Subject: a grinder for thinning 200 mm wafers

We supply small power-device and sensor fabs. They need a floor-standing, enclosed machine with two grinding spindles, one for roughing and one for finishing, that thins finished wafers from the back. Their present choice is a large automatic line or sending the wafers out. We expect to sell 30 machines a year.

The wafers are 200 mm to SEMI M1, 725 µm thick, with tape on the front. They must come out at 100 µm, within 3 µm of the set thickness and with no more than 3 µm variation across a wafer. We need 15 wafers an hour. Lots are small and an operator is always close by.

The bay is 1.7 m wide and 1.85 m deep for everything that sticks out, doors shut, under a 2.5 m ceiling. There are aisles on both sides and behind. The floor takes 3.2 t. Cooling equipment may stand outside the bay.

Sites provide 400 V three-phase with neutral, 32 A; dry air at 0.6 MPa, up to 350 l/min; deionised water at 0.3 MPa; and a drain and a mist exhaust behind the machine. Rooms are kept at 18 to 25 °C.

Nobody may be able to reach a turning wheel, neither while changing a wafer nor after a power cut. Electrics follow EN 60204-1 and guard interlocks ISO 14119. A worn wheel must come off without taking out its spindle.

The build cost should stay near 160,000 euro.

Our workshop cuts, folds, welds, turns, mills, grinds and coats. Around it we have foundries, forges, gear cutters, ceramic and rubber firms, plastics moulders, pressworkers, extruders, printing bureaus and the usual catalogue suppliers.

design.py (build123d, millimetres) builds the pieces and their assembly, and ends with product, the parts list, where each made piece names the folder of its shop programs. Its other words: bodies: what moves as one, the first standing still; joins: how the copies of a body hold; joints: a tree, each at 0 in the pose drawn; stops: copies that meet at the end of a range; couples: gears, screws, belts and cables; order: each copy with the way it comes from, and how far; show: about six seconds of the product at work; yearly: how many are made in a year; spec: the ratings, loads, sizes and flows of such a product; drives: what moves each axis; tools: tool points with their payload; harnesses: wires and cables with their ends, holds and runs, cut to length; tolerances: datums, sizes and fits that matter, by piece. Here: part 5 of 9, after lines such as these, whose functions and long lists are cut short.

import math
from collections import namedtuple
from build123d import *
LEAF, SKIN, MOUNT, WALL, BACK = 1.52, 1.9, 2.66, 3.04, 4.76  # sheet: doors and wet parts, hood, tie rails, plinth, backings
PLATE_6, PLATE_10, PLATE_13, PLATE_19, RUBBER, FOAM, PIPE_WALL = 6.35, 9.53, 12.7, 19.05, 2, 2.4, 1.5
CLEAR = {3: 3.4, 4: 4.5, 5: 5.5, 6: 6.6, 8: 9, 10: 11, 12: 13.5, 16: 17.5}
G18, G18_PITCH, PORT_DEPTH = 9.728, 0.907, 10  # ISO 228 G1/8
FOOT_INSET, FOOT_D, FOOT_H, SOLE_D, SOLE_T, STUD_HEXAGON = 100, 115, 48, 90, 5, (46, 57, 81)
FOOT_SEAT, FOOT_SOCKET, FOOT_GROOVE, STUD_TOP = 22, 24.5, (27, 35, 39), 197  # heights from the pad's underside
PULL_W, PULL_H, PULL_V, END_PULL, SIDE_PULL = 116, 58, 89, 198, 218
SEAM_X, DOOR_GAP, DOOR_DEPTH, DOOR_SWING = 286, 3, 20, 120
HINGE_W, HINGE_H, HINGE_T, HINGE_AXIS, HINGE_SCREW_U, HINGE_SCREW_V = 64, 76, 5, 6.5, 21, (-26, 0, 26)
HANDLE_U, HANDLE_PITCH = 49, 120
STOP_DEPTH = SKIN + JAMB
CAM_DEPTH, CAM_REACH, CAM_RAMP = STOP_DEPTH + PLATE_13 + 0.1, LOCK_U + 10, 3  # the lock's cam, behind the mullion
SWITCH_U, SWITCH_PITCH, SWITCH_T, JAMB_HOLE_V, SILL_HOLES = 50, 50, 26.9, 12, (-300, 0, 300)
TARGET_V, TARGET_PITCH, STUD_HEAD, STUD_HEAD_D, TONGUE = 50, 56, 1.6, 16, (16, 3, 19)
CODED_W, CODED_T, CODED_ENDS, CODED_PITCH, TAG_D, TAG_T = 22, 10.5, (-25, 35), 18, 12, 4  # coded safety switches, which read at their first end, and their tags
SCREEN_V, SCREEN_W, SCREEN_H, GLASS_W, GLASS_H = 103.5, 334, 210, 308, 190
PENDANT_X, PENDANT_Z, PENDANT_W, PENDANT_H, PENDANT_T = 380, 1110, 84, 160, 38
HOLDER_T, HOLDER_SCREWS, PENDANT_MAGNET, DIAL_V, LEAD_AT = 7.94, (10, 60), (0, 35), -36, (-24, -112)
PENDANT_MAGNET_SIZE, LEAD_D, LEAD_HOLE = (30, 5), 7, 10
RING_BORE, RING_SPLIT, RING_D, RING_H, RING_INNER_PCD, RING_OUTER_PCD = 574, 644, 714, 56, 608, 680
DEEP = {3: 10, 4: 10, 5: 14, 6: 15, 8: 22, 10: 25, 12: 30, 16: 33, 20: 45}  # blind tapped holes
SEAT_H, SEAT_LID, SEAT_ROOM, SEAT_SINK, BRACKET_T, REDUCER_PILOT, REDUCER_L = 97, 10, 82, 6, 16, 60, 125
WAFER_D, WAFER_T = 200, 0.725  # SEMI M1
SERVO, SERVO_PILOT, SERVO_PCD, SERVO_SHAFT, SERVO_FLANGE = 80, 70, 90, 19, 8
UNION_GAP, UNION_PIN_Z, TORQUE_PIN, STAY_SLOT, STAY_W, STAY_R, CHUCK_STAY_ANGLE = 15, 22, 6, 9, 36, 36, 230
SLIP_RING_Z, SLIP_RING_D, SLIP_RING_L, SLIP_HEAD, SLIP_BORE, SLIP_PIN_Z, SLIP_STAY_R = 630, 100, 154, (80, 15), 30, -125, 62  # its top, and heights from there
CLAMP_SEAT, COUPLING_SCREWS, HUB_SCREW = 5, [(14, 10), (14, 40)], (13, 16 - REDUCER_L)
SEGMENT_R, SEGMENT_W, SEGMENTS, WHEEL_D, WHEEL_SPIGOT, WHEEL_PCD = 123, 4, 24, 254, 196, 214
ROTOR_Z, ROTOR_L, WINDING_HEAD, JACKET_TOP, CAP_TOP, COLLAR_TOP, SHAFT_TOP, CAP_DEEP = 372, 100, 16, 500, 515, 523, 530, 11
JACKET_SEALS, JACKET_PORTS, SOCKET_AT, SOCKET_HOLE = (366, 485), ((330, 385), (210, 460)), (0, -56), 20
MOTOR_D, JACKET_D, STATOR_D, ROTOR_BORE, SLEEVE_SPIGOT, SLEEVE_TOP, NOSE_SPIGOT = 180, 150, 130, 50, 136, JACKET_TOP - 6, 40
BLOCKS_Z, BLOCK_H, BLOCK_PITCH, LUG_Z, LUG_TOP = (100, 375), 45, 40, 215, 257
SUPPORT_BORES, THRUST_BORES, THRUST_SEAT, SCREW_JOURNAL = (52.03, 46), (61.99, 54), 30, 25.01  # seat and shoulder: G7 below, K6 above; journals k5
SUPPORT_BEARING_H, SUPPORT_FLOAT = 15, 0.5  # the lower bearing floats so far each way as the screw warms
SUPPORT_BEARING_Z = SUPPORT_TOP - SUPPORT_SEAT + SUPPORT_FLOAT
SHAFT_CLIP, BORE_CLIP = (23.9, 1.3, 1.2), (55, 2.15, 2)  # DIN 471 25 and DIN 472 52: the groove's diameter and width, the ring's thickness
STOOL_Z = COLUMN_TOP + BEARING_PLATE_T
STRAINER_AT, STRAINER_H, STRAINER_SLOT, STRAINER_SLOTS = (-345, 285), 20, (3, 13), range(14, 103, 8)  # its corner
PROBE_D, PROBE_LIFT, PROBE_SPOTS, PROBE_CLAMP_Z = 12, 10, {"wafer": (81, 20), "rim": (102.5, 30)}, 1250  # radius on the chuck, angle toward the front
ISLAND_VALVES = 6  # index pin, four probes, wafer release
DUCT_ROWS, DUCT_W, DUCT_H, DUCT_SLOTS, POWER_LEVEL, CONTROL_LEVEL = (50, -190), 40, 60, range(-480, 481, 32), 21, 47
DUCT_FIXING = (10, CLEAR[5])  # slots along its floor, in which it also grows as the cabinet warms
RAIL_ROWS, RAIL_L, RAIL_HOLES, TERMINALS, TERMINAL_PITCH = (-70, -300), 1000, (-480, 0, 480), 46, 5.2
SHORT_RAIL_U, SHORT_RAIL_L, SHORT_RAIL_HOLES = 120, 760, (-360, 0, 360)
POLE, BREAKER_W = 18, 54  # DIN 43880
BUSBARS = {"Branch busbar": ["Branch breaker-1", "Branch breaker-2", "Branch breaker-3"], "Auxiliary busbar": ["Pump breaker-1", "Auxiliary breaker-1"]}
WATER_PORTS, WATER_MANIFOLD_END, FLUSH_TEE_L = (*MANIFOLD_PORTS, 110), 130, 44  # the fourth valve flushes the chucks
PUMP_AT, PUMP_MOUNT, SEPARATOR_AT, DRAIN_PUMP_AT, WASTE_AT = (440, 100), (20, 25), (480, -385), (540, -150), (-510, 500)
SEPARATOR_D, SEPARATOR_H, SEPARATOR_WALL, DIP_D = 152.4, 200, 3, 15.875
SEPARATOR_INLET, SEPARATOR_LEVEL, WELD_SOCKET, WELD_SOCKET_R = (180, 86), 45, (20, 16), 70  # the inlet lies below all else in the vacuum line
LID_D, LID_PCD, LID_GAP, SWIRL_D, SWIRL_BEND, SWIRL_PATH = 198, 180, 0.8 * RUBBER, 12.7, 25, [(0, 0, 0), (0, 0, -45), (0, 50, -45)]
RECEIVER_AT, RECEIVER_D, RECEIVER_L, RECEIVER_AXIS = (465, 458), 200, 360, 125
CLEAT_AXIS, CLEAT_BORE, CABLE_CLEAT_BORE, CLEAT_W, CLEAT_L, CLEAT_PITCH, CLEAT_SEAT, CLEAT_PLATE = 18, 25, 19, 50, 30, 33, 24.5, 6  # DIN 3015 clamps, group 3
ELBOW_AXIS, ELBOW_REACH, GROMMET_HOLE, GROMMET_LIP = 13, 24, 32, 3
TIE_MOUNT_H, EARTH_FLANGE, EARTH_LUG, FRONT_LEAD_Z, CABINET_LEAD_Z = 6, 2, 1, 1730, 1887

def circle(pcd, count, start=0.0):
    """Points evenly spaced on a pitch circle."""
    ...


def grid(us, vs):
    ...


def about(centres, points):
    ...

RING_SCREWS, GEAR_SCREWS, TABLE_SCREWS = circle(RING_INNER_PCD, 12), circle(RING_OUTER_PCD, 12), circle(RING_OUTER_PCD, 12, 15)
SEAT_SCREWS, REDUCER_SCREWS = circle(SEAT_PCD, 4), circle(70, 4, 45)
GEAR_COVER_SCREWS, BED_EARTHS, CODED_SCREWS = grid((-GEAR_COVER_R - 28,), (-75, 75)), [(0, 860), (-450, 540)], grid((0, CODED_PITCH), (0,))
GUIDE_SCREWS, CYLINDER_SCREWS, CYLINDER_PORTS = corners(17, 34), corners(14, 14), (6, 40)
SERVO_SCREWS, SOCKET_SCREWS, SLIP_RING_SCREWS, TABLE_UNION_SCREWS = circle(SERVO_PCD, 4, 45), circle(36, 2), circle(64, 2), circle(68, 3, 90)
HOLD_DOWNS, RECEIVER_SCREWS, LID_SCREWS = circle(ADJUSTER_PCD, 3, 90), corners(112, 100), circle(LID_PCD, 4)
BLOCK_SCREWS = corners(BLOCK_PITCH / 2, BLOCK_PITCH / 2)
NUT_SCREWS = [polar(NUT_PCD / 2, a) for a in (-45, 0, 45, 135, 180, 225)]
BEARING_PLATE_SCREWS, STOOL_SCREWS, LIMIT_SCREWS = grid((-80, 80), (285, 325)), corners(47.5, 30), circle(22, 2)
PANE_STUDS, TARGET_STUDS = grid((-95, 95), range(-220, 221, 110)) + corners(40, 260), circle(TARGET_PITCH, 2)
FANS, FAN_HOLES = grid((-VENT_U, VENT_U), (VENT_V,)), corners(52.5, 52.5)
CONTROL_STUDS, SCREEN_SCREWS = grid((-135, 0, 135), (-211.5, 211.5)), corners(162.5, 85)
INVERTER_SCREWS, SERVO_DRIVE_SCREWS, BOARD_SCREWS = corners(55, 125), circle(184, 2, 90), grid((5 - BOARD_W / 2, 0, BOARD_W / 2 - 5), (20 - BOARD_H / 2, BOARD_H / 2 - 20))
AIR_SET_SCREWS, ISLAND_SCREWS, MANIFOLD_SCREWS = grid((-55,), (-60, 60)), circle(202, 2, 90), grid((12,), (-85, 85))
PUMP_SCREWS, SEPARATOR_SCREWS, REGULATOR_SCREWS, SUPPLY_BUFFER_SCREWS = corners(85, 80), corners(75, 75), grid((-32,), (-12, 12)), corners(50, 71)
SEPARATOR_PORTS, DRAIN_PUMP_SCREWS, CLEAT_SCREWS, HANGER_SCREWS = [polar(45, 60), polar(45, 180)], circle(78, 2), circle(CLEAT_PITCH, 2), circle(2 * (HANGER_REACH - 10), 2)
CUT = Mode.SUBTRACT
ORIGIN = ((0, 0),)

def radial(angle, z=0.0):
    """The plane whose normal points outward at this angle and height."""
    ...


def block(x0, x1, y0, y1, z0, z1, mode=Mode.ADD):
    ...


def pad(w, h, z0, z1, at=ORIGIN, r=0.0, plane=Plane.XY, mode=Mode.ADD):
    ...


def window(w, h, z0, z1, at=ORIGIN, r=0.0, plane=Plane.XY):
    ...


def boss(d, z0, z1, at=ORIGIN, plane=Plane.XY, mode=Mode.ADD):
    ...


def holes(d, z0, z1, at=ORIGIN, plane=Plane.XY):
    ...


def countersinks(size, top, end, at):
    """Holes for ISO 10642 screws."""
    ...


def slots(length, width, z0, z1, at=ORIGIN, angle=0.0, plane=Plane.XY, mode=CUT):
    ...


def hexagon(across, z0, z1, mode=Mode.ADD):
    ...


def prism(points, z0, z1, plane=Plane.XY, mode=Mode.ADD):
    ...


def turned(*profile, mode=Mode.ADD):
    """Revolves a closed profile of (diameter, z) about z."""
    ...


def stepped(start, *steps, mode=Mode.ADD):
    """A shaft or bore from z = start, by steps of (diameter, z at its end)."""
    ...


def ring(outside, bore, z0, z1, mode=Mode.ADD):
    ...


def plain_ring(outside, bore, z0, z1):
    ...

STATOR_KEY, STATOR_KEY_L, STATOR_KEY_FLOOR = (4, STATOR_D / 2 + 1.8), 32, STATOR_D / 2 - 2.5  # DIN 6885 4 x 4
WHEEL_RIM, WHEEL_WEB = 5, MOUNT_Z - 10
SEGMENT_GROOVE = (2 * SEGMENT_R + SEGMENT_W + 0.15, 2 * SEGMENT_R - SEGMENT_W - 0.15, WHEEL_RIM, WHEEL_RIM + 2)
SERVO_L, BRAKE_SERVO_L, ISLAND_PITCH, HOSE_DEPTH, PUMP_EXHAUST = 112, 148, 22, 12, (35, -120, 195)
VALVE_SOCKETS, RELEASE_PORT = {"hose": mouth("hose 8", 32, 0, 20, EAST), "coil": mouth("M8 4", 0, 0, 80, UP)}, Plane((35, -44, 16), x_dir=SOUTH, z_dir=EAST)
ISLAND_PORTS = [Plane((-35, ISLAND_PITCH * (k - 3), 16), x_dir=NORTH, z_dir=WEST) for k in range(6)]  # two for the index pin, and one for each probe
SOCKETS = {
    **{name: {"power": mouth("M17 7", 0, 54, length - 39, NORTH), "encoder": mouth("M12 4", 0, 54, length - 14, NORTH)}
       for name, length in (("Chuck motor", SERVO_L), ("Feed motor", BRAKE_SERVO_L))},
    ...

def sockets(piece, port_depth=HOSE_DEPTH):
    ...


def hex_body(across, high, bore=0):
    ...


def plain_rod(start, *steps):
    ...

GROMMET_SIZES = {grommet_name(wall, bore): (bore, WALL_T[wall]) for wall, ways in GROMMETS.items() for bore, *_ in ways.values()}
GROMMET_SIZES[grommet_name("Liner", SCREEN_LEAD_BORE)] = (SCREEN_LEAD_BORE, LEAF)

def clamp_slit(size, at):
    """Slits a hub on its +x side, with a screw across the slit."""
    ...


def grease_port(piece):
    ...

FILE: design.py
def make_ball_screw():
    groove, width, _ = SHAFT_CLIP
    return plain_rod(SUPPORT_BEARING_Z - 5, (25, SUPPORT_BEARING_Z - width), (groove, SUPPORT_BEARING_Z), (SCREW_JOURNAL, SUPPORT_BEARING_Z + SUPPORT_BEARING_H),
                     (32, STOOL_Z - THRUST_SEAT), (SCREW_JOURNAL, STOOL_Z - 1), (25, STOOL_Z + 14), (SERVO_SHAFT, STOOL_Z + 45))


def make_ball_nut():
    with BuildPart() as nut:  # DIN 69051 form B
        stepped(-40, (49.96, 0), (80, 12))
        window(80, 20, 0, 12, circle(82, 2, 90))
        grease_port("Ball nut")
        holes(32.05, -40, 12)
        holes(CLEAR[8], 0, 12, NUT_SCREWS)
    return nut.part


def make_coupling():
    with BuildPart() as coupling:
        stepped(0, (44, 20), (36, 30), (44, 50))
        holes(SERVO_SHAFT, 0, 50)
        for at in COUPLING_SCREWS:
            clamp_slit(5, at)
    return coupling.part


def make_limit_switch():
    with BuildPart() as switch:
        pad(32, 18, 0, 13, r=2)
        holes(CLEAR[3], 0, 13, LIMIT_SCREWS)
        holes(6.5, 6, 13, LIMIT_SCREWS)
    return switch.part


def make_spindle_stator():
    with BuildPart() as stator:
        stepped(-WINDING_HEAD, (122, 0), (STATOR_D, ROTOR_L), (122, ROTOR_L + WINDING_HEAD))
        stepped(-WINDING_HEAD, (88, 0), (81, ROTOR_L), (88, ROTOR_L + WINDING_HEAD), mode=CUT)
        pad(16, 12, -12, 0, [(0, -2)], plane=SOCKETS["Spindle stator"]["lead"][1])
        slots(STATOR_KEY_L, STATOR_KEY[0], STATOR_KEY_FLOOR, STATOR_D, angle=90, plane=radial(0, ROTOR_L / 2))
    return stator.part


def make_spindle_rotor():
    return plain_ring(80, ROTOR_BORE, 0, ROTOR_L)


def make_spindle_socket():
    with BuildPart() as socket:
        stepped(-10, (SOCKET_HOLE - 0.2, 0), (26, 37))
        slots(46, 26, 0, 4, mode=Mode.ADD)
        holes(CLEAR[4], 0, 4, SOCKET_SCREWS)
        sockets("Spindle socket")
        holes(17, -10, 24)
    return socket.part


def wheel_segments():
    outer, inner, gap = 2 * SEGMENT_R + SEGMENT_W, 2 * SEGMENT_R - SEGMENT_W, 8
    with BuildPart() as segments:  # drawn as one with the cement that fills the wheel's groove between them
        ring(outer, inner, 0, SEGMENT_GROOVE[3])
        with BuildSketch():
            with PolarLocations(SEGMENT_R, SEGMENTS, 180 / SEGMENTS):
                Rectangle(2 * SEGMENT_W, gap)
        extrude(amount=WHEEL_RIM, mode=CUT)
    return segments.part


make_coarse_segments = make_fine_segments = wheel_segments


def make_probe_body():
    with BuildPart() as body:  # the lifted tip is z = 0
        stepped(32, (10, 44), (14, 92), (20, 124), (11.98, 200))
        stepped(32, (6.05, 60), (9.05, 70 + PROBE_LIFT), (3, 185), mode=CUT)
        sockets("Probe body", 5)
    return body.part


def make_probe_plunger():
    with BuildPart() as plunger:
        turned((0, 0), (1.5, 0), (3, 2), (3, 8), (6, 12), (6, 60 + PROBE_LIFT), (9, 60 + PROBE_LIFT), (9, 70 + PROBE_LIFT), (0, 70 + PROBE_LIFT))
    return plunger.part


def make_wafer():
    with BuildPart() as wafer:
        boss(WAFER_D, 0, WAFER_T)
        prism([(WAFER_D / 2 - 1, 0), (WAFER_D / 2 + 1, -2), (WAFER_D / 2 + 1, 2)], 0, WAFER_T, mode=CUT)
    return wafer.part


# ================================================================ bought door hardware
KNUCKLE = Plane.XZ.shift_origin((0, 0, HINGE_AXIS))


def make_hinge_post_leaf():
    with BuildPart() as leaf:
        pad(HINGE_W / 2 - 6.8, HINGE_H, 0, HINGE_T, [(-HINGE_W / 4 - 3.4, 0)], r=1.5)
        stop = [tuple(Vector(s, HINGE_T - HINGE_AXIS).rotate(Axis.Z, DOOR_SWING))[:2] for s in (5, 9.5)]
        for side in (-1, 1):
            boss(12.6, side * 19, side * HINGE_H / 2, plane=KNUCKLE)
            prism([*stop, (-9, HINGE_T - HINGE_AXIS), (-9, -HINGE_AXIS), (-2, -HINGE_AXIS)], side * 19, side * HINGE_H / 2, KNUCKLE)
        boss(6, -19, 19, plane=KNUCKLE)
        countersinks(5, HINGE_T, 0, grid((-HINGE_SCREW_U,), HINGE_SCREW_V))
    return leaf.part


def make_hinge_door_leaf():
    with BuildPart() as leaf:
        pad(HINGE_W / 2 - 6.8, HINGE_H, 0, HINGE_T, [(HINGE_W / 4 + 3.4, 0)], r=1.5)
        block(2, 8, -18.95, 18.95, 0, HINGE_T)
        boss(12.6, -18.95, 18.95, plane=KNUCKLE)
        holes(6.1, -19, 19, plane=KNUCKLE)
        countersinks(5, HINGE_T, 0, grid((HINGE_SCREW_U,), HINGE_SCREW_V))
    return leaf.part


def make_door_handle():
    end = HANDLE_PITCH / 2 + 9
    with BuildPart() as handle:
        with BuildSketch(Plane.YZ) as side:
            Polygon((-end, 0), (19 - end, 0), (19 - end, 46), (end - 19, 46), (end - 19, 0), (end, 0), (end, 58), (-end, 58), align=None)
            fillet(side.vertices().group_by(Axis.Y)[1], 10)
            fillet(side.vertices().group_by(Axis.Y)[-1], 24)
        extrude(amount=12.5, both=True)
        holes(6, 0, 14, circle(HANDLE_PITCH, 2, 90))
    return handle.part


def barbs(half, t, length, plane):
    """Snap catches on both sides of a body, behind a sheet of thickness t."""
    for side in (-1, 1):
        prism([(side * (half - 0.5), -t), (side * (half + 0.7), -t), (side * (half - 0.5), -t - 8)], -length / 2, length / 2, plane)


def recessed_pull(t):
    with BuildPart() as pull:
        pad(PULL_W, PULL_H, 0, 4, r=3)
        chamfer(pull.edges().group_by(Axis.Z)[-1], 1.5)
        pad(PULL_W - 12.4, PULL_H - 12.4, -22, 0, r=2)
        window(PULL_W - 16, PULL_H - 16, -20, 0, r=1)
        window(PULL_W - 34, 22, 0, 4, [(0, -5)], r=2)
        barbs(PULL_H / 2 - 6.2, t, 30, Plane.YZ)
    return pull.part


def make_plinth_pull():
    return recessed_pull(WALL)


def make_hood_pull():
    return recessed_pull(SKIN)


def make_lock_body():
    with BuildPart() as lock:
        pad(24, 92, 0, 3, r=3)
        pad(19.6, 83.6, -18, 0, r=1)
        barbs(41.8, LEAF, 12, Plane.YZ)
        holes(10.1, -18, 3)
        prism([(0, 0), (8, 0), (8, 8), (-8, 8), (-8, 0)], -12, -6, mode=CUT)  # quarter-turn stop
    return lock.part


def make_lock_cam():
    with BuildPart() as cam:
        stepped(-CAM_DEPTH, (10, 3.05), (16, 4.5))
        slots(CAM_REACH + 10, 20, -CAM_DEPTH - CAM_RAMP - 1, -CAM_DEPTH, [(5 - CAM_REACH / 2, 0)], mode=Mode.ADD)
        for side in (-1, 1):  # ramps draw the doors onto their gasket
            prism(about([(0, -CAM_DEPTH)], [(2 * side, 0), (10 * side, 0), (10 * side, -CAM_RAMP)]), -CAM_REACH, -10, Plane.YZ, CUT)
        prism(about([(-CAM_REACH, -CAM_DEPTH)], [(10, 0), (0, 0), (0, -CAM_RAMP)]), -10, 10, Plane.XZ, CUT)
        prism([(0, 0), (7.5, 0), (5.3, 5.3), (0, 7.5)], -11.95, -6.05)
        window(2, 9, -2, 4.5)
    return cam.part


def make_door_switch():
    with BuildPart() as switch:
        pad(70, 64, 0, SWITCH_T, [(0, -24)], r=3)
        holes(CLEAR[4], 0, SWITCH_T, circle(SWITCH_PITCH, 2))
    return switch.part


def make_switch_target():
    with BuildPart() as target:
        pad(TARGET_PITCH + 14, 30, 0, 8, r=3)
        pad(32, 30, 8, STOP_DEPTH - LEAF - STUD_HEAD)
        holes(CLEAR[4], 0, 8, TARGET_STUDS)
    return target.part


def make_coded_switch():
    with BuildPart() as switch:
        pad(CODED_ENDS[1] - CODED_ENDS[0], CODED_W, 0, CODED_T, [(sum(CODED_ENDS) / 2, 0)], r=2)
        holes(CLEAR[4], 0, CODED_T, CODED_SCREWS)
    return switch.part


def make_coded_tag():
    return plain_rod(0, (TAG_D, TAG_T))


def make_guard_lock():
    w, t, reach = TONGUE
    with BuildPart() as lock:  # a spring bolts the tongue and current frees it, so the door stays shut without power
        pad(90, 64, 0, SWITCH_T, [(0, -24)], r=3)
        window(w + 8, t + 3, 0, reach + 3, [(0, JAMB_HOLE_V - TARGET_V)])
        holes(CLEAR[4], 0, SWITCH_T, circle(SWITCH_PITCH, 2))
    return lock.part


def make_lock_tongue():
    (w, t, reach), face = TONGUE, STOP_DEPTH - LEAF - STUD_HEAD
    with BuildPart() as tongue:
        add(make_switch_target())
        pad(w, t, face, face + reach)
        window(w - 8, t, face + 8, face + reach - 4)
    return tongue.part


def fan(hand):
    """hand: of its blades, 1 or -1."""
    with BuildPart() as unit:
        pad(120, 120, 0, 8, r=6)
        boss(119, 8, 38)
        holes(114, 0, 38)
        boss(50, 2, 38)
        for k in range(5):
            prism([(hand * u, z) for u, z in ((-14, 6), (-12, 6), (14, 32), (12, 32))[::hand]], 18, 53, radial(72 * k))
        for angle in (45, 135):
            slots(118, 5, 35, 38, angle=angle, mode=Mode.ADD)
        holes(CLEAR[4], 0, 8, FAN_HOLES)
    return unit.part


def make_intake_fan():
    return fan(1)


def make_exhaust_fan():
    return fan(-1)


# ================================================================ bought controls
def make_screen_case():
    with BuildPart() as case:
        pad(SCREEN_W, SCREEN_H, 0, 6, r=2)
        pad(GLASS_W + 4, GLASS_H + 2, -42, 0, r=2)
        window(GLASS_W + 3, GLASS_H + 3, 4, 6)
        holes(3, 0, 5, SCREEN_SCREWS)
        sockets("Screen case")
    return case.part


def make_screen_glass():
    with BuildPart() as glass:
        pad(GLASS_W, GLASS_H, 4, 5.5)
    return glass.part


def button_bezel():
    with BuildPart() as bezel:
        turned((0, -40), (20, -40), (20, -14), (22, -14), (22, 0), (26, 0), (26, 7), (22, 12), (18.1, 12), (18.1, 4), (0, 4))
        sockets("Button bezel")
    return bezel.part


def button_cap():
    with BuildPart() as cap:
        boss(18, 4, 21)
        fillet(cap.edges().sort_by(Axis.Z)[-1], 2.5)
    return cap.part


make_button_bezel = button_bezel
make_green_button = make_red_button = make_black_button = button_cap


def make_override_base():
    with BuildPart() as base:
        stepped(-40, (20, -14), (22, 0), (33, 24), (6.02, 38))
        sockets("Override base")
    return base.part


def make_override_knob():
    with BuildPart() as knob:
        turned((0, 38), (6, 38), (6, 24), (30, 24), (28, 43), (24, 46), (0, 46))
    return knob.part


def make_data_socket():
    with BuildPart() as socket:
        stepped(-30, (20, -14), (22, 0))
        pad(50, 44, 0, 6, r=3)
        pad(48, 42, 6, 11, r=3)
        boss(7, -10, 10, [(22, 6)], Plane.YZ)  # the flap's hinge
        block(-9, 9, -25, -20, 7, 11)
        sockets("Data socket")
    return socket.part


def make_stop_collar():
    with BuildPart() as collar:
        turned((0, -48), (20, -48), (20, -14), (22, -14), (22, 0), (60, 0), (60, 8), (56, 12), (28, 12), (28, 20), (0, 20))
        stepped(-4, (16.1, 8), (12.1, 20), mode=CUT)
        sockets("Stop collar")
    return collar.part


def make_stop_button():
    with BuildPart() as button:
        turned((0, 1), (16, 1), (16, 8), (12, 8), (12, 26), (36, 26), (36, 37), (30, 42), (0, 43))
    return button.part


def make_pendant_case():
    root = -PENDANT_H / 2
    with BuildPart() as case:
        pad(PENDANT_W, PENDANT_H, 0, PENDANT_T, r=20)
        fillet(case.edges().group_by(Axis.Z)[-1], 3)
        slots(24, 14, -PENDANT_W / 2 - 9, 0, [(24, 24)], plane=Plane.YZ, mode=Mode.ADD)  # enabling button
        boss(13, -root - 2, -root + 10, [(0, 20)], Plane.XZ)
        holes(PENDANT_MAGNET_SIZE[0] + 0.1, 0, PENDANT_MAGNET_SIZE[1], [PENDANT_MAGNET])
        holes(10.05, PENDANT_T - 20, PENDANT_T, [(0, DIAL_V)])
        holes(14.1, PENDANT_T - 20, PENDANT_T - 16, [(0, DIAL_V)])
        with BuildLine() as lead:
            FilletPolyline((0, root - 8, 20), (0, root - 22, 20), (*LEAD_AT, 8), (*LEAD_AT, -HOLDER_T - 12), radius=9)
        with BuildSketch(Plane((0, root - 8, 20), z_dir=(0, -1, 0))):
            Circle(LEAD_D / 2)
        sweep(path=lead.wire())
    return case.part


def make_pendant_face():
    with BuildPart() as face:
        pad(PENDANT_W - 7, 62, 0, 1, [(0, 26)], r=4)
    return face.part


def make_pendant_stop():
    with BuildPart() as button:
        turned((0, 0), (22, 0), (22, 12), (30, 12), (30, 22), (24, 26), (0, 27))
    return button.part


def make_pendant_knob():
    with BuildPart() as knob:
        boss(14, 0, 6)
        slots(18, 6, 0, 13, mode=Mode.ADD)
    return knob.part


def make_handwheel():
    with BuildPart() as wheel:
        turned((0, -19.95), (14, -19.95), (14, -16.05), (10, -16.05), (10, 0.2), (60, 0.2), (60, 5), (56, 9), (48, 9), (46, 20), (43, 22), (0, 22))
        boss(8, 22, 36, [(-15, -3)])
        with BuildSketch(Plane.XY.offset(9)):  # every fifth step has a tick
            with PolarLocations(26.5, 20):
                Rectangle(2.4, 0.6)
        extrude(amount=-0.3, mode=CUT)
    return wheel.part


def make_lamp_stand():
    with BuildPart() as stand:
        stepped(-14, (22, 0), (78, 40))
        fillet(stand.edges().sort_by(Axis.Z)[-1], 26)
        turned((0, 40), (18, 40), (18, 122), (36, 141), (60, 141), (62, 144), (62, 171), (60, 172), (62, 173), (62, 209), (0, 209))
        holes(6, -14, 141)
    return stand.part


def make_lamp_lens():
    return plain_ring(62, 54, 209, 268)


def make_lamp_cap():
    with BuildPart() as cap:
        boss(62, 268, 282)
        fillet(cap.edges().sort_by(Axis.Z)[-1], 6)
    return cap.part


# ================================================================ bought electrical and fluid units
def make_isolator():
    with BuildPart() as switch:
        stepped(-50, (21, -47), (20, -14), (22, 0), (50, 16))
        pad(66, 66, 0, 8, r=5)
        slots(56, 14, 16, 34, mode=Mode.ADD)
    return switch.part


def make_isolator_block():
    with BuildPart() as contacts:  # four poles and an earth terminal; clips on the handle's stem
        pad(72, 70, -84, -16, r=3)
        stepped(-50, (21, -47), (20, -16), mode=CUT)
        sockets("Isolator block")
    return contacts.part


def make_mains_gland():
    with BuildPart() as gland:
        stepped(-12, (32, 0), (36, 32))
        hexagon(38, 0, 7)
        holes(19, -12, 32)
    return gland.part


def bulkhead_union(hose_d):
    with BuildPart() as union:
        stepped(-26, (18, -14), (22, 0), (18, 20))
        hexagon(26, 0, 6)
        stepped(-26, (hose_d, HOSE_DEPTH - 26), (hose_d - 3, 20 - HOSE_DEPTH), (hose_d, 20), mode=CUT)
    return union.part


def make_bulkhead_union():
    return bulkhead_union(10)


def make_coolant_union():
    return bulkhead_union(8)


def wall_stub(hose_d, reach):
    """The threaded end by which a unit passes the rear wall, and the way through the unit."""
    stepped(-26, (18, -14), (22, 0))
    stepped(-26, (hose_d, HOSE_DEPTH - 26), (hose_d - 3, reach), mode=CUT)


def make_inlet_valve():
    with BuildPart() as valve:  # shut without current: no hose in the machine is under pressure once it is off or has found a leak
        pad(36, 36, 0, 52, r=3)
        boss(18, 52, 66)
        boss(30, -62, -18, [(0, 26)], Plane.XZ)
        wall_stub(10, 66)
        sockets("Inlet valve")
    return valve.part


def make_flow_switch():
    with BuildPart() as switch:  # in a jacket's return
        hexagon(26, 0, 40)
        boss(18, 40, 56)
        block(-7, 7, 10, 25, 6, 36)
        wall_stub(8, 56)
        sockets("Flow switch")
    return switch.part


def footed_box(size, foot, screws, screw, t=3):
    """A unit on a base plate with fixing holes."""
    with BuildPart() as unit:
        pad(*foot, 0, t, r=2)
        pad(*size[:2], t, size[2], r=3)
        holes(CLEAR[screw], 0, t, screws)
    return unit.part


def make_inverter():
    with BuildPart() as inverter:
        add(footed_box((130, 228, 170), (130, 264), INVERTER_SCREWS, 5))
        pad(70, 80, 170, 178, [(0, 55)], r=3)
        window(110, 30, 140, 170, [(0, -99)])
        window(6, 228, 10, 55, grid(range(-48, 49, 16), (0,)))
        sockets("Inverter")
    return inverter.part


def make_servo_drive():
    with BuildPart() as drive:
        add(footed_box((55, 164, 160), (55, 198), SERVO_DRIVE_SCREWS, 5))
        pad(14, 40, 160, 172, grid((-13, 13), (-50, 5)))
        sockets("Servo drive")
    return drive.part


def make_supply_buffer():
    with BuildPart() as unit:  # carries the controls through a power cut, until the wheels stand
        add(footed_box((126, 124, 117), (126, 158), SUPPLY_BUFFER_SCREWS, 5))
        sockets("Supply buffer")
    return unit.part


def top_hat_rail(length, screws):
    half = [(13.5, 0), (13.5, 6.5), (17.5, 6.5), (17.5, 7.5), (12.5, 7.5), (12.5, 1)]
    with BuildPart() as rail:  # EN 60715, 35 x 7.5
        prism(half + [(-y, z) for y, z in half[::-1]], -length / 2, length / 2, Plane.YZ)
        holes(CLEAR[5], 0, 1, grid(screws, (0,)))
    return rail.part


def make_din_rail():
    return top_hat_rail(RAIL_L, RAIL_HOLES)


def make_short_din_rail():
    return top_hat_rail(SHORT_RAIL_L, SHORT_RAIL_HOLES)

def make_wire_duct():
    with BuildPart() as duct:
        pad(RAIL_L, DUCT_W, 0, DUCT_H)
        window(RAIL_L, DUCT_W - 4, 2, DUCT_H)
        window(RAIL_L, 1, DUCT_H - 4, DUCT_H - 2, grid((0,), (-DUCT_W / 2, DUCT_W / 2)))
        window(21, DUCT_W, 12, DUCT_H, grid(DUCT_SLOTS, (0,)))
        slots(*DUCT_FIXING, 0, 2, grid(RAIL_HOLES, (0,)))
    return duct.part


def make_duct_lid():
    with BuildPart() as lid:
        pad(RAIL_L, DUCT_W + 3, -4, 1.5)
        window(RAIL_L, DUCT_W, -2, 0)
        window(RAIL_L, DUCT_W - 1, -4, -2)
    return lid.part


def make_tie_mount():
    with BuildPart() as mount:
        pad(25, 25, 0, 1.5, r=3)
        pad(13, 8, 1.5, TIE_MOUNT_H)
        window(7, 8, 1.5, TIE_MOUNT_H - 1.5)
    return mount.part


def make_earth_stud():
    return plain_rod(0, (16, EARTH_FLANGE), (6, EARTH_FLANGE + 12))


def make_earth_bolt():
    with BuildPart() as bolt:
        stepped(-12, (8, 0), (6, EARTH_FLANGE + 12))
        hexagon(17, 0, EARTH_FLANGE)
    return bolt.part


def make_earth_nut():
    return hex_body(10, 5.2, 6)


def make_rail_unit(name):
    w, h, deep = RAIL_UNITS[name][0]
    with BuildPart() as unit:  # clips on an EN 60715 rail
        pad(w, h, 3, 0.7 * deep)
        pad(w, 0.55 * h, 0.7 * deep, deep)
        half = [(18.5, 3), (17, 6.5), (17.6, 6.5), (17.6, 7.5)]
        prism(half + [(-y, z) for y, z in half[::-1]], -w / 2, w / 2, Plane.YZ, CUT)
        sockets(name)
    return unit.part


def busbar(name):
    poles, line = 3 * len(BUSBARS[name]), SOCKETS["Branch breaker"]["line"][1]
    with BuildPart() as comb:  # a pin in each of its breakers' line terminals
        pad(poles * POLE, 18, 0, 8, plane=line)
        boss(7, -8, 0, [(POLE * (k - (poles - 1) / 2), 0) for k in range(poles)], line)
        for _, feed in SOCKETS[name].values():
            pad(BREAKER_W - 2, 30, -14, 0, plane=feed)
        sockets(name)
    return comb.part


def make_branch_busbar():
    return busbar("Branch busbar")


def make_auxiliary_busbar():
    return busbar("Auxiliary busbar")


def make_air_set():
    with BuildPart() as unit:
        block(-70, -27, -80, 80, 0, 4)
        block(-31, -27, -80, 80, 4, 180)
        pad(54, 220, 130, 180, [(0, -25)], r=4)
        boss(44, 30, 130, grid((0,), (56, 0)))  # filter and mist separator bowls
        boss(38, 180, 225, [(0, -56)])
        boss(42, 27, 45, [(-56, 155)], Plane.YZ)
        holes(6, -85, 135, [(0, 155)], Plane.XZ)
        holes(5, -27, 0, grid((-121, -99), (155,)), Plane.YZ)
        holes(6, -25, 0, plane=SOCKETS["Air set"]["receiver"][1])
        holes(2.5, -34, 0, plane=SOCKETS["Air set"]["probes"][1])
        holes(3, -10, 18, [(-102, 140)], Plane.YZ)
        sockets("Air set")
        holes(CLEAR[6], 0, 4, AIR_SET_SCREWS)
    return unit.part


def make_valve_island():
    with BuildPart() as island:
        add(footed_box((70, 182, 28), (70, 218), ISLAND_SCREWS, 6, 4))
        pad(84, ISLAND_PITCH - 2, 28, 62, [(0, ISLAND_PITCH * (k - 2)) for k in range(ISLAND_VALVES)], r=1)
        boss(18, 62, 90, [(20, RELEASE_PORT.origin.Y)])  # the release air's regulator
        holes(G18, -PORT_DEPTH, 0, plane=RELEASE_PORT)
        for port in ISLAND_PORTS[2:]:
            holes(5, -6, 0, plane=port)
        sockets("Valve island")
    return island.part


def make_probe_regulator():
    with BuildPart() as regulator:  # feeds the probes' zone of the valve island
        block(-42, 20, -22, 22, 0, 4)
        pad(40, 48, 4, 40, r=4)
        stepped(40, (36, 70), (24, 95))
        boss(28, 20, 32, [(0, 22)], Plane.YZ)  # gauge
        holes(2.5, -24, 24, [(0, 22)], Plane.XZ)
        sockets("Probe regulator")
        holes(CLEAR[6], 0, 4, REGULATOR_SCREWS)
    return regulator.part


def solenoid_valve(name):
    with BuildPart() as valve:
        stepped(-7, (G18, 0), (16, 6))
        pad(30, 30, 6, 34, r=2)
        boss(28, 34, 72)
        boss(14, 15, 32, [(0, 20)], Plane.YZ)
        if "release" in SOCKETS[name]:  # an elbow in the third port
            boss(9, -24, -15, [(0, 20)], Plane.YZ)
            boss(10, -20, 0, plane=SOCKETS[name]["release"][1])
            holes(3, -16, 0, plane=SOCKETS[name]["release"][1])
            holes(2.5, -24, 0, [(0, 20)], Plane.YZ)
        holes(5.5, -7, 20)
        holes(6, -4, 32, [(0, 20)], Plane.YZ)
        sockets(name)
    return valve.part


def make_water_valve():
    return solenoid_valve("Water valve")


def make_vacuum_valve():
    return solenoid_valve("Vacuum valve")  # at rest the chuck is on vacuum; switched, on the release air


def make_air_receiver():
    with BuildPart() as receiver:  # floats both spindles while they brake, should the air fail
        boss(RECEIVER_D, -RECEIVER_L / 2, RECEIVER_L / 2, [(0, RECEIVER_AXIS)], Plane.XZ)
        fillet(receiver.edges().filter_by(GeomType.CIRCLE), 60)
        saddles = sorted({(0, y) for _, y in RECEIVER_SCREWS})
        pad(248, 36, 0, 4, saddles, r=3)
        pad(150, 4, 4, RECEIVER_AXIS - 50, saddles)
        boss(18, -30, 0, plane=SOCKETS["Air receiver"]["hose"][1])
        boss(14, 8, RECEIVER_AXIS)  # drain cock
        sockets("Air receiver")
        holes(CLEAR[6], 0, 4, RECEIVER_SCREWS)
    return receiver.part


def make_vacuum_pump():
    with BuildPart() as pump:
        add(footed_box((110, 150, 40), (194, 190), PUMP_SCREWS, 6, 4))
        boss(140, -160, 60, [(0, 95)], Plane.XZ)
        boss(150, 60, 170, [(0, 95)], Plane.XZ)
        pad(80, 80, 150, 200, [(0, 40)], r=5)
        boss(18, 150, 195, grid((-35, 35), (-120,)))
        holes(G18, 195 - PORT_DEPTH, 195, [PUMP_EXHAUST[:2]])
        sockets("Vacuum pump")
    return pump.part


def make_level_switch():
    with BuildPart() as switch:  # starts the drain pump when the water is half way up to the inlet, and stops the vacuum pump if it stays so
        stepped(SEPARATOR_LEVEL - SEPARATOR_H - LID_GAP - PLATE_13, (6, -6), (G18, 0), (18, 30))
        hexagon(19, 0, 7)
        sockets("Level switch")
    return switch.part


def make_demister():
    with BuildPart() as demister:  # hangs under the pump's port; its float shuts the port before water reaches it
        stepped(-6, (G18, 0), (14, 8), (40, 80))
        hexagon(17, 0, 6)
        holes(6, -6, 70)
    return demister.part


def make_flood_switch():
    with BuildPart() as switch:  # shuts the inlet valve when the pan fills 10 above the strainer
        stepped(-14, (22, 0), (30, 4), (10, STRAINER_H + 14))
        sockets("Flood switch")
    return switch.part


def make_leak_sensor():
    return plain_rod(0, (32, 12), (8, 20))  # water in the drip tray shuts the inlet valve


def make_drain_pump():
    with BuildPart() as pump:
        add(footed_box((60, 110, 64), (96, 70), DRAIN_PUMP_SCREWS, 6, 4))
        for port in ("inlet", "outlet"):
            boss(17, -16, 0, plane=SOCKETS["Drain pump"][port][1])
        sockets("Drain pump")
    return pump.part


# ================================================================ parts lists
PALE, DARK, IRON, STEEL, STAINLESS, ALUMINIUM = "#dddddb paint", "#45475a paint", "#8b9094 paint", "steel", "stainless steel", "aluminium"
BLACK, GREY = "black plastic", "#b9bbbd plastic"
MADE = {  # material and finish: pieces
    ("mild steel S235", DARK): [
        "Foot plate", "Pocket wall", "Front leg cap", "Rear leg cap", "Leg gusset", "Plinth post", "Side rail", "End rail", "Bed beam", "Floor rail", "Floor joist", "Plinth floor", "Deck",
        "Bed pad", "Plinth front wall", "Plinth side wall", "Plinth rear wall", "Front band", "Side band", "Rear band", "End backing", "Side backing",
        "End access frame", "Side access frame", "End access panel", "Side access panel", "Plinth tie rail", "Belly guard", "Valve stand"],
    ("steel DC01", PALE): [
        "Front wall", "Console wall", "Right wall", "Rear wall", "Left wall", "Roof", "Partition", "Shelf", "Bay panel", "Service cover", "Left door", "Right door",
        "Front cabinet door", "Rear cabinet door", "Side cover", "Cable tray", "Bridge tray", "Hood tie rail", "Drip lip"],
    ("mild steel S235", PALE): [
        "End sill", "Side sill", "End eave", "Side eave", "Hood post", "Roof bow", "Roof stiffener", "Front cross jamb", "Front side jamb", "Cabinet cross jamb", "Cabinet side jamb",
        "Bay backing", "Cover backing", "Side cover backing", "Nut plate", "Backplate bar", "Door lip", "Spray lip"],
    ("steel DC01", "#f5f5f4 paint"): ["Control plate"],
    ("mild steel S235", "#38383c paint"): ["Pendant holder"],
    ("mild steel S235", IRON): ["Gauge foot", "Gauge pillar"],
    ("mild steel S235", "zinc steel"): ["Drive plate", "Drive post", "Loop hanger", "Ring stay", "Chuck stay", "Tension plate", "Mullion", "Backplate"],
    ("steel C45", "chrome"): ["Foot pad"],
    ("steel C45", "blackened steel"): ["Reducer seat", "Pin guide", "Screw support", "Bearing plate"],
    ("alloy steel 42CrMo4", STEEL): ["Ring gear", "Pinion", "Index pin"],
    ("cast iron GJL-300", IRON): ["Bed", "Column", "Slide"],
    ("stainless steel 304", STAINLESS): [
        "Index table", "Pan", "Pan upstand", "Pan post", "Liner", "Lintel", "Slide shield", "Drip sill", "Drain elbow", "Drain pipe", "Drain flange", "Exhaust duct",
        "Exhaust flange", "Chuck base", "Chuck housing", "Spindle housing", "Thrust spacer", "Wheel mount", "Gauge cover", "Nozzle", "Manifold", "Separator base",
        "Separator shell", "Separator lid", "Dip tube", "Mist ceiling", "Gear guard", "Pinion guard", "Liner tie rail", "Loop bracket", "Vane hub", "Splash vane",
        "Drain strainer", "Liner front", "Mist baffle", "Divider", "Screen post", "Spindle stay", "Water manifold", "Separator flange", "Swirl tube",
        "Splash screen", "Canopy", "Ring hook", "Hatch", "Gear cover", "Pane frame", "Bearing spacer", "Labyrinth ring"],
    ("stainless steel 420", STAINLESS): ["Spindle shaft", "Chuck shaft", "Tilt adjuster"],
    ("bronze CuSn12", "bronze"): ["Lower air bush", "Upper air bush", "Thrust plate"],
    ("aluminium 6061-T6", ALUMINIUM): [
        "Chuck pulley", "Motor pulley", "Motor stool", "Nose cap", "Cooling sleeve", "Motor housing", "Motor cap", "Wheel ring", "Wheel guard", "Gauge beam", "Gauge block"],
    ("ceramic Al2O3", "#efeadc plastic"): ["Chuck frame"],
    ("ceramic Al2O3", "#8d857a plastic"): ["Porous plate"],
    ("PC", "clear"): ["Pane", "Screen pane"],
    ("acetal (POM)", "white plastic"): ["Centring ring"],
    ("rubber EPDM", "black rubber"): ["Control gasket", "Separator gasket"],
    ("rubber NBR", "black rubber"): ["Foot sole"],
    ("foam", "black rubber"): ["Front gasket", "Cabinet gasket", "Pane gasket", "Hatch gasket"],
    ("FR4", "green plastic"): ["Interface board"],
}
SCREWS = {  # on what turns they go in with medium thread-locker; the table's screws and the plugs with sealant
    "Hub screw": "ISO4762 M4x12", "Pinion screw": "ISO4762 M6x16", "Access screw": "ISO7380 M4x8", "Unit screw": "ISO4762 M6x12", "Bed bolt": "ISO4762 M16x90",
    "Bearing ring screw": "ISO4762 M12x55", "Gear screw": "ISO4762 M12x65", "Table screw": "ISO4762 M12x100",
    "Bracket screw": "ISO4762 M10x35", "Cylinder screw": "ISO4762 M5x55", "Flange screw": "ISO4762 M5x16", "Sheet screw": "ISO7380 M8x16",
    "Adjuster screw": "ISO4017 M10x35", "Chuck screw": "ISO4762 M6x25", "Drive plate screw": "ISO4762 M10x25", "Pulley set screw": "ISO4026 M5x12",
    "Column bolt": "ISO4762 M16x55", "Guide screw": "ISO4762 M8x30", "Support screw": "ISO4762 M10x100", "Ball nut screw": "ISO4762 M8x25",
    "Head screw": "ISO4762 M10x40", "Stool screw": "ISO4762 M6x25", "Limit switch screw": "ISO4762 M3x12", "Stack screw": "ISO4762 M8x70",
    "Tie screw": "ISO4762 M8x180", "Mount screw": "ISO4762 M8x25", "Wheel screw": "ISO4762 M6x25", "Guard screw": "ISO4026 M6x10", "Air plug": "ISO4026 M6x6",
    "Beam screw": "ISO4762 M10x80", "Beam plug": "ISO4026 M10x10", "Gauge screw": "ISO4762 M8x50", "Probe screw": "ISO4026 M5x6", "Trim screw": "ISO7380 M4x6",
    "Manifold screw": "ISO4762 M6x50", "Cover screw": "ISO7380 M5x8", "Hinge screw": "ISO10642 M5x12",
    "Switch screw": "ISO4762 M4x30", "Small screw": "ISO4762 M3x6", "Clamp screw": "ISO4762 M6x30", "Tension screw": "ISO4762 M5x25",
    "Vane screw": "ISO4762 M16x100", "Lubricator screw": "ISO4762 M5x12", "Sensor screw": "ISO4762 M4x16", "Stator screw": "ISO4762 M5x20",
    "Stay screw": "ISO4762 M5x10", "Socket screw": "ISO4762 M4x10", "Balance screw": "ISO4026 M6x10", "Lid screw": "ISO4762 M6x25",
}
SCREW_STEELS = {  # A2-70 wherever spray reaches
    **dict.fromkeys(("Table screw", "Adjuster screw", "Chuck screw", "Vane screw", "Sheet screw", "Cover screw", "Trim screw", "Clamp screw", "Flange screw", "Head screw", "Stack screw",
                     "Tie screw", "Mount screw", "Wheel screw", "Guard screw", "Air plug", "Beam screw", "Beam plug", "Gauge screw", "Probe screw", "Stator screw",
                     "Stay screw", "Socket screw", "Balance screw", "Lid screw", "Sensor screw"),
                    {"material": "stainless steel 304", "finish": STAINLESS}),
    **dict.fromkeys(("Access screw", "Hinge screw"), {"finish": "blackened steel"}),
}
RAIL_UNITS = {  # size, places along the rail, rail, grams, what it is
    "Controller": ((200, 100, 80), (-390,), 0, 900, "motion controller with 32 inputs and 32 outputs 24 V 20 W"),
    "Gauge amplifier": ((70, 100, 90), (280,), 1, 350, "four-channel probe amplifier 24 V 5 W"),
    "Safety relay": ((90, 100, 115), (-236,), 0, 560, "configurable safety relay with twelve two-channel inputs and eight two-channel outputs with delays 24 V 7 W"),
    "Standstill monitor": ((22.5, 100, 115), (334, 364), 1, 180, "safe standstill monitor by motor voltage, with broken-wire detection, to 690 V, 24 V 3 W"),
    "Circuit protector": ((70, 90, 80), (-150,), 0, 200, "eight-channel electronic fuse 24 V, set to 2 A for the fans, 6 A for the drives and 4 A for the rest"),
    "Power supply": ((85.5, 125, 128.5), (-65,), 0, 1500, "three-phase rail power supply 400 V to 24 V 480 W"),
    "Contactor": ((45, 85, 95), (50, 105), 0, 520, "three-pole contactor 400 V 32 A, coil 24 V 5 W"),
    "Pump contactor": ((45, 85, 95), (474,), 0, 340, "three-pole contactor 400 V 9 A, coil 24 V 3 W"),
    "Branch breaker": ((BREAKER_W, 85, 75), (192, 246, 300), 0, 330, "three-pole miniature circuit breaker 400 V C16"),
    "Pump breaker": ((BREAKER_W, 85, 75), (366,), 0, 330, "motor circuit breaker 400 V 1 to 1.6 A"),
    "Auxiliary breaker": ((BREAKER_W, 85, 75), (420,), 0, 330, "three-pole miniature circuit breaker 400 V C6"),
    "Earth terminal": ((38, 52, 48), (478,), 1, 120, "three rail earth terminals 16 mm2"),
    "Main breaker": ((72, 85, 75), (420,), 1, 450, "four-pole circuit breaker 400 V C32"),
    "Terminal strip": ((241, 52, 48), (-133, 112), 1, 440, "strip of 46 rail terminals 4 mm2 with earth terminals"),
}


def thread(male, d, pitch, z0, z1, at=ORIGIN):
    return [{"male": male, "d": d, "pitch": pitch, "from": [x, y, z0], "to": [x, y, z1]} for x, y in at]


def clamp_thread(d, pitch, at):
    return [{"male": False, "d": d, "pitch": pitch, "from": [x, 0.75, z], "to": [x, 13, z]} for x, z in at]


def port_thread(d, pitch, depth, ports):
    return [{"male": False, "d": d, "pitch": pitch, "from": tuple(port.origin), "to": tuple(port.offset(-depth).origin)} for port in ports]


def bought(what, material, finish, grams, *threads):
    return {"bought": what, "material": material, "finish": finish, "grams": grams, **({"threads": sum(threads, [])} if threads else {})}


PANEL_THREAD, PORT_THREAD = thread(True, 22, 1, 0, -14), thread(True, G18, G18_PITCH, 0, -6)
BRAKE_SERVO, CHUCK_SERVO = "AC servo motor 80 frame 230 V 750 W with holding brake and absolute encoder", "AC servo motor 80 frame 230 V 750 W with encoder"
INDEX_SERVO = "high-inertia AC servo motor 80 frame 230 V 750 W with holding brake and absolute encoder"
REDUCER, TABLE_BEARING = "planetary reducer 80 frame 20:1, 120 N m", "crossed roller bearing 574 x 714 x 56, sealed"
CYLINDER, UNION = "compact air cylinder 25 x 20 with reed switches", "ball-bearing rotary union M16 x 1.5 with O-ring and torque pin, bore 8, water and vacuum, 6000 rpm"
SLIP_RING = "through-bore slip ring, bore 30, IP65: 12 rings 230 V 10 A, 12 data rings"
TABLE_UNION = "flanged rotary union with three passages of 6, carbide face seals and a leak drain, for vacuum and abrasive water to 1 MPa"
CHUCK_BEARING = "sealed angular contact bearing 7010 2RZ P4, 50 x 80 x 16, matched back to back for a preload of 200 N"
GEAR_LUBRICATOR = "single-point grease lubricator 60 cm3, M22, with a felt brush for open gears"
GUIDE, BALL_SCREW = "linear guide size 30, rail 520 with two preloaded blocks", "ground ball screw 32 x 5 with preloaded flange nut"
THRUST_BEARING, SPINDLE_MOTOR = "paired 60 degree angular contact bearing 25 x 62 x 30", "built-in spindle motor 130 x 100, 400 V 5500 W, with key seat, thermistor and earth lead"
SUPPORT_BEARING = "sealed deep groove ball bearing 6205-2RS, 25 x 52 x 15"
PROBE, HINGE, LOCK = "gauging probe with built-in air cylinder and a return spring of 1.5 N, 10 mm stroke, IP67", "cabinet hinge 64 x 76 with 120 degree stop", "flush quarter-turn cabinet lock 24 x 92"
SCREEN, BUTTON, OVERRIDE = "14 inch touch panel 24 V 20 W", "push button 22 mm 24 V", "panel potentiometer 22 mm 10 k with knob"
STOP_BUTTON, PENDANT, LAMP = "emergency stop button 22 mm, two break contacts", "handwheel pendant, 100 pulses, with stop and enabling buttons", "three-colour LED signal lamp 24 V 4 W on a pole"
BOUGHT = {
    "Foot nut": {"bought": "ISO4032 M30"}, "Foot washer": {"bought": "ISO7089 M30"}, "Stud nut": {"bought": "ISO4032 M4", "material": "stainless steel 304", "finish": STAINLESS},
    "Clinch nut": {"bought": "CLINCH M5", "material": "stainless steel 17-4PH", "finish": STAINLESS},  # hardened, to set in the liner's stainless sheet
    "Standoff": {"bought": "STANDOFF M3x10"}, "Magnet": {"bought": "MAGNET 15x4"}, "Dowel": {"bought": "ISO2338 10x40"},
    "Levelling stud": bought("levelling screw M30 x 175 with a hexagon of 46, a thrust point and a snap ring", STEEL, "zinc steel", 1040, thread(True, 30, 3.5, STUD_HEXAGON[2], STUD_TOP)),
    "Pump mount": bought("rubber mount 20 x 25, 40 Shore A, with M6 stud and thread", "rubber", "black rubber", 18, thread(True, 6, 1, 0, -6), thread(False, 6, 1, PUMP_MOUNT[1], PUMP_MOUNT[1] - 10)),
    "Wiper": bought("clip-on edge seal with a steel carrier and a lip, for 3 mm sheet, 360 long", "rubber EPDM", "black rubber", 32),
    "Slinger": bought("axial shaft seal in a stainless slinger case, 30 x 47 x 4.5", "rubber FKM", STAINLESS, 11),
    "Face seal": {"bought": "ORING 50x2.5", "material": "rubber FKM"}, "Housing seal": {"bought": "ORING 115x3.5", "material": "rubber FKM"},
    "Jacket seal": {"bought": "ORING 145x3", "material": "rubber FKM"},
    "Support bearing inner": bought(SUPPORT_BEARING, STEEL, STEEL, 45), "Support bearing outer": bought(SUPPORT_BEARING, STEEL, STEEL, 85),
    "Chuck bearing inner": bought(CHUCK_BEARING, STEEL, STEEL, 100), "Chuck bearing outer": bought(CHUCK_BEARING, STEEL, STEEL, 160),
    "Thrust bearing inner": bought(THRUST_BEARING, STEEL, STEEL, 190), "Thrust bearing outer": bought(THRUST_BEARING, STEEL, STEEL, 310),
    "Table bearing inner": bought(TABLE_BEARING, STEEL, STEEL, 23000),
    "Table bearing outer": bought(TABLE_BEARING, STEEL, STEEL, 26000, thread(False, 12, 1.75, RING_H, RING_H - 26, GEAR_SCREWS)),
    "Socket bush": bought("hardened and ground slotted locating bush 22 x 16, slot 16 x 17", STEEL, STEEL, 20),
    "Guide bush": bought("sintered bronze bush 16 x 20 x 40", "bronze", "bronze", 31),
    "Shaft circlip": {**bought("circlip DIN 471 25 x 1.2", "spring steel", "blackened steel", 1.9), "flexible": True},
    "Bore circlip": {**bought("circlip DIN 472 52 x 2", "spring steel", "blackened steel", 8.2), "flexible": True},
    "Bonded seal": bought("bonded sealing washer M8, 8.7 x 14 x 1, with an FKM lip", "stainless steel 304", STAINLESS, 0.6),
    "Pendant grommet": bought(f"grommet for a hole of {LEAD_HOLE} in {SKIN} thick, bore {LEAD_D}", "rubber EPDM", "black rubber", 0.6), "Pendant magnet": {"bought": "MAGNET 30x5"},
    "Lip seal": bought("double-lip rotary shaft seal 58 x 80 x 8 in a stainless case", "rubber FKM", "black rubber", 30),
    "V ring": bought("V-ring seal V-60A", "rubber FKM", "black rubber", 9),
    "Chuck nut": bought("lock nut KMK 8 with locking insert", STEEL, STEEL, 90, thread(False, 40, 1.5, 0, 11)),
    "Rotor nut": bought("lock nut KMK 9 with locking insert", STEEL, STEEL, 130, thread(False, 45, 1.5, 0, 12)),
    "Screw nut": bought("lock nut KMK 5 with locking insert", STEEL, STEEL, 35, thread(False, 25, 1.5, 0, 9)),
    "Panel nut": bought("panel nut M22 x 1", "brass", "chrome", 8, thread(False, 22, 1, 0, 5)),
    "Gland nut": bought("gland lock nut M32 x 1.5", "brass", "chrome", 20, thread(False, 32, 1.5, 0, 6)),
    "Weld stud": bought("flat-head weld stud M4 x 14, head 16 x 1.6", "stainless steel 304", STAINLESS, 3.8, thread(True, 4, 0.7, STUD_HEAD, STUD_HEAD + 14)),
    "Pulley key": bought("parallel key DIN 6885 A 14 x 9 x 32", STEEL, STEEL, 29), "Stator key": bought("parallel key DIN 6885 A 4 x 4 x 32", STEEL, STEEL, 3.9),
    "Buffer": bought("polyurethane buffer 16 x 12 with M6 stud", "rubber PU", "black rubber", 6, thread(True, 6, 1, 0, -6)),
    "Hose fitting": bought("push-in fitting R1/8 for 10 mm hose", STAINLESS, STAINLESS, 24, PORT_THREAD),
    "Hose elbow": bought("push-in swivel elbow R1/8 for 8 mm hose", STAINLESS, STAINLESS, 30, PORT_THREAD),
    "Suction elbow": bought("push-in swivel elbow R1/8 for 10 mm hose", STAINLESS, STAINLESS, 38, PORT_THREAD),
    "Triple elbow": bought("push-in triple swivel elbow R1/8 for 4 mm hoses", "brass", "chrome", 45, PORT_THREAD),
    "Cylinder fitting": bought("push-in fitting M5 for 4 mm hose", "brass", "chrome", 7, thread(True, 5, 0.8, 0, -3)),
    "Probe throttle": bought("push-in fitting M5 for 4 mm hose with a jewel orifice of 0.15", "brass", "chrome", 9, thread(True, 5, 0.8, 0, -3)),
    "Probe regulator": bought("precision relieving air regulator 5 to 50 kPa with gauge, locked at 40 kPa", ALUMINIUM, ALUMINIUM, 300),
    "Check valve": bought("vacuum non-return valve R1/8 for 10 mm hose", STAINLESS, STAINLESS, 65, PORT_THREAD),
    "Weld socket": bought("weld-in socket G1/8, 20 x 16", "stainless steel 304", STAINLESS, 30, thread(False, G18, G18_PITCH, WELD_SOCKET[1], 0)),
    "Inlet valve": bought("normally closed 2/2 water solenoid valve with bulkhead thread, 1 MPa, 24 V 5 W", STAINLESS, STAINLESS, 520, PANEL_THREAD),
    "Flow switch": bought("piston flow switch with bulkhead thread and reed contact, open below 1 l/min, 24 V", STAINLESS, STAINLESS, 210, PANEL_THREAD),
    "Hose clamp": bought("split clamp DIN 3015 for 25 mm", "PP", "#2f6b46 plastic", 25), "Cable clamp": bought("split clamp DIN 3015 for 19 mm", "PP", "#2f6b46 plastic", 29),
    "Clamp plate": bought("weld plate DIN 3015, group 3", "stainless steel 304", STAINLESS, 68, thread(False, 6, 1, 0, -CLEAT_PLATE, CLEAT_SCREWS)),
    **{name: bought(f"grommet for a hole of {GROMMET_HOLE} in {t} thick, bore {bore}", "rubber EPDM", "black rubber", round(4 + t / 2)) for name, (bore, t) in GROMMET_SIZES.items()},
    "Drain sleeve": bought("rubber pipe coupling 38 to 41 with two worm-drive bands", "rubber EPDM", "black rubber", 70),
    "Drain pump": bought("self-priming diaphragm pump, 1.5 l/min against vacuum, 24 V 20 W", "PP", BLACK, 450),
    "Level switch": bought("capacitive rod level switch G1/8, 24 V 0.5 W", STAINLESS, STAINLESS, 85, PORT_THREAD),
    "Flood switch": bought("capacitive level switch M22 with sealing washer, 24 V 0.5 W", "PP", GREY, 25, PANEL_THREAD),
    "Demister": bought("suction filter 5 micron with demister and float shut-off, G1/8", "PP", GREY, 60, PORT_THREAD),
    "Flush tee": bought("mixing tee G1/8 with two non-return valves and a 50 kPa water regulator", STAINLESS, STAINLESS, 150, PORT_THREAD,
                        thread(False, G18, G18_PITCH, FLUSH_TEE_L, FLUSH_TEE_L - PORT_DEPTH)),
    "Speed sensor": bought("inductive proximity switch M8 x 1 with lock nut, 3 kHz, IP68, 24 V 0.3 W", STAINLESS, STAINLESS, 16, thread(True, 8, 1, 0, 34)),
    "Leak sensor": bought("self-adhesive optical leak sensor 24 V 0.5 W", "PVC", GREY, 15),
    "Silencer": bought("sintered air silencer G1/8", "bronze", "bronze", 9, PORT_THREAD),
    "Feed motor": bought(BRAKE_SERVO, ALUMINIUM, "black paint", 2935), "Feed motor shaft": bought(BRAKE_SERVO, STEEL, STEEL, 165),
    "Index motor": bought(INDEX_SERVO, ALUMINIUM, "black paint", 2935), "Index motor shaft": bought(INDEX_SERVO, STEEL, STEEL, 165),
    "Chuck motor": bought(CHUCK_SERVO, ALUMINIUM, "black paint", 2135), "Chuck motor shaft": bought(CHUCK_SERVO, STEEL, STEEL, 165),
    "Reducer": bought(REDUCER, STEEL, "blackened steel", 2000, thread(False, 6, 1, 0, -12, REDUCER_SCREWS), thread(False, 5, 0.8, -REDUCER_L, 14 - REDUCER_L, SERVO_SCREWS)),
    "Pinion washer": bought("shaft end washer 28 x 3 for M6", STEEL, "blackened steel", 14),
    "Reducer output": bought(REDUCER, STEEL, STEEL, 370, thread(False, 6, 1, 42, 26)), "Reducer input": bought(REDUCER, STEEL, STEEL, 400, clamp_thread(4, 0.7, [HUB_SCREW])),
    "Pin cylinder": bought(CYLINDER, ALUMINIUM, ALUMINIUM, 140, [{"male": False, "d": 5, "pitch": 0.8, "from": [20, 0, z], "to": [14, 0, z]} for z in CYLINDER_PORTS]),
    "Pin piston": bought(CYLINDER, STEEL, "chrome", 55, thread(False, 6, 1, -25, -13)),
    "Belt": bought("timing belt 635-5M-15", "rubber", "black rubber", 38),
    "Union housing": bought(UNION, STAINLESS, STAINLESS, 450, thread(False, G18, G18_PITCH, 56, 46)),
    "Union rotor": bought(UNION, STAINLESS, STAINLESS, 150, thread(True, 16, 1.5, -UNION_GAP, -UNION_GAP - 14)),
    "Slip ring rotor": bought(SLIP_RING, ALUMINIUM, ALUMINIUM, 1100, thread(False, 5, 0.8, 0, -DEEP[5], SLIP_RING_SCREWS), thread(False, 5, 0.8, -SLIP_RING_L, DEEP[5] - SLIP_RING_L, TABLE_UNION_SCREWS)),
    "Slip ring stator": bought(SLIP_RING, ALUMINIUM, ALUMINIUM, 1400),
    "Table union rotor": bought(TABLE_UNION, STAINLESS, STAINLESS, 1000), "Table union housing": bought(TABLE_UNION, STAINLESS, STAINLESS, 900),
    "Guide rail": bought(GUIDE, STEEL, STEEL, 2330), "Guide block": bought(GUIDE, STEEL, STEEL, 880, thread(False, 8, 1.25, BLOCK_H, BLOCK_H - 12, BLOCK_SCREWS)),
    "Ball screw": bought(BALL_SCREW, STEEL, STEEL, 2500, thread(True, 25, 1.5, STOOL_Z, STOOL_Z + 14)), "Ball nut": bought(BALL_SCREW, STEEL, STEEL, 620),
    "Lubricator": bought("battery-driven grease lubricator, 120 cm3, with five metered outlets", "PA6-GF30", "#2f5d9b plastic", 750),
    "Gear lubricator": bought(GEAR_LUBRICATOR, "PA6-GF30", "#2f5d9b plastic", 220, thread(True, 22, 1, 0, -WALL - 6)), "Gear brush": bought(GEAR_LUBRICATOR, "felt", "black rubber", 0.4),
    "Coupling": bought("clamping disc coupling 44 x 50, bores 19", ALUMINIUM, ALUMINIUM, 170, clamp_thread(5, 0.8, COUPLING_SCREWS)),
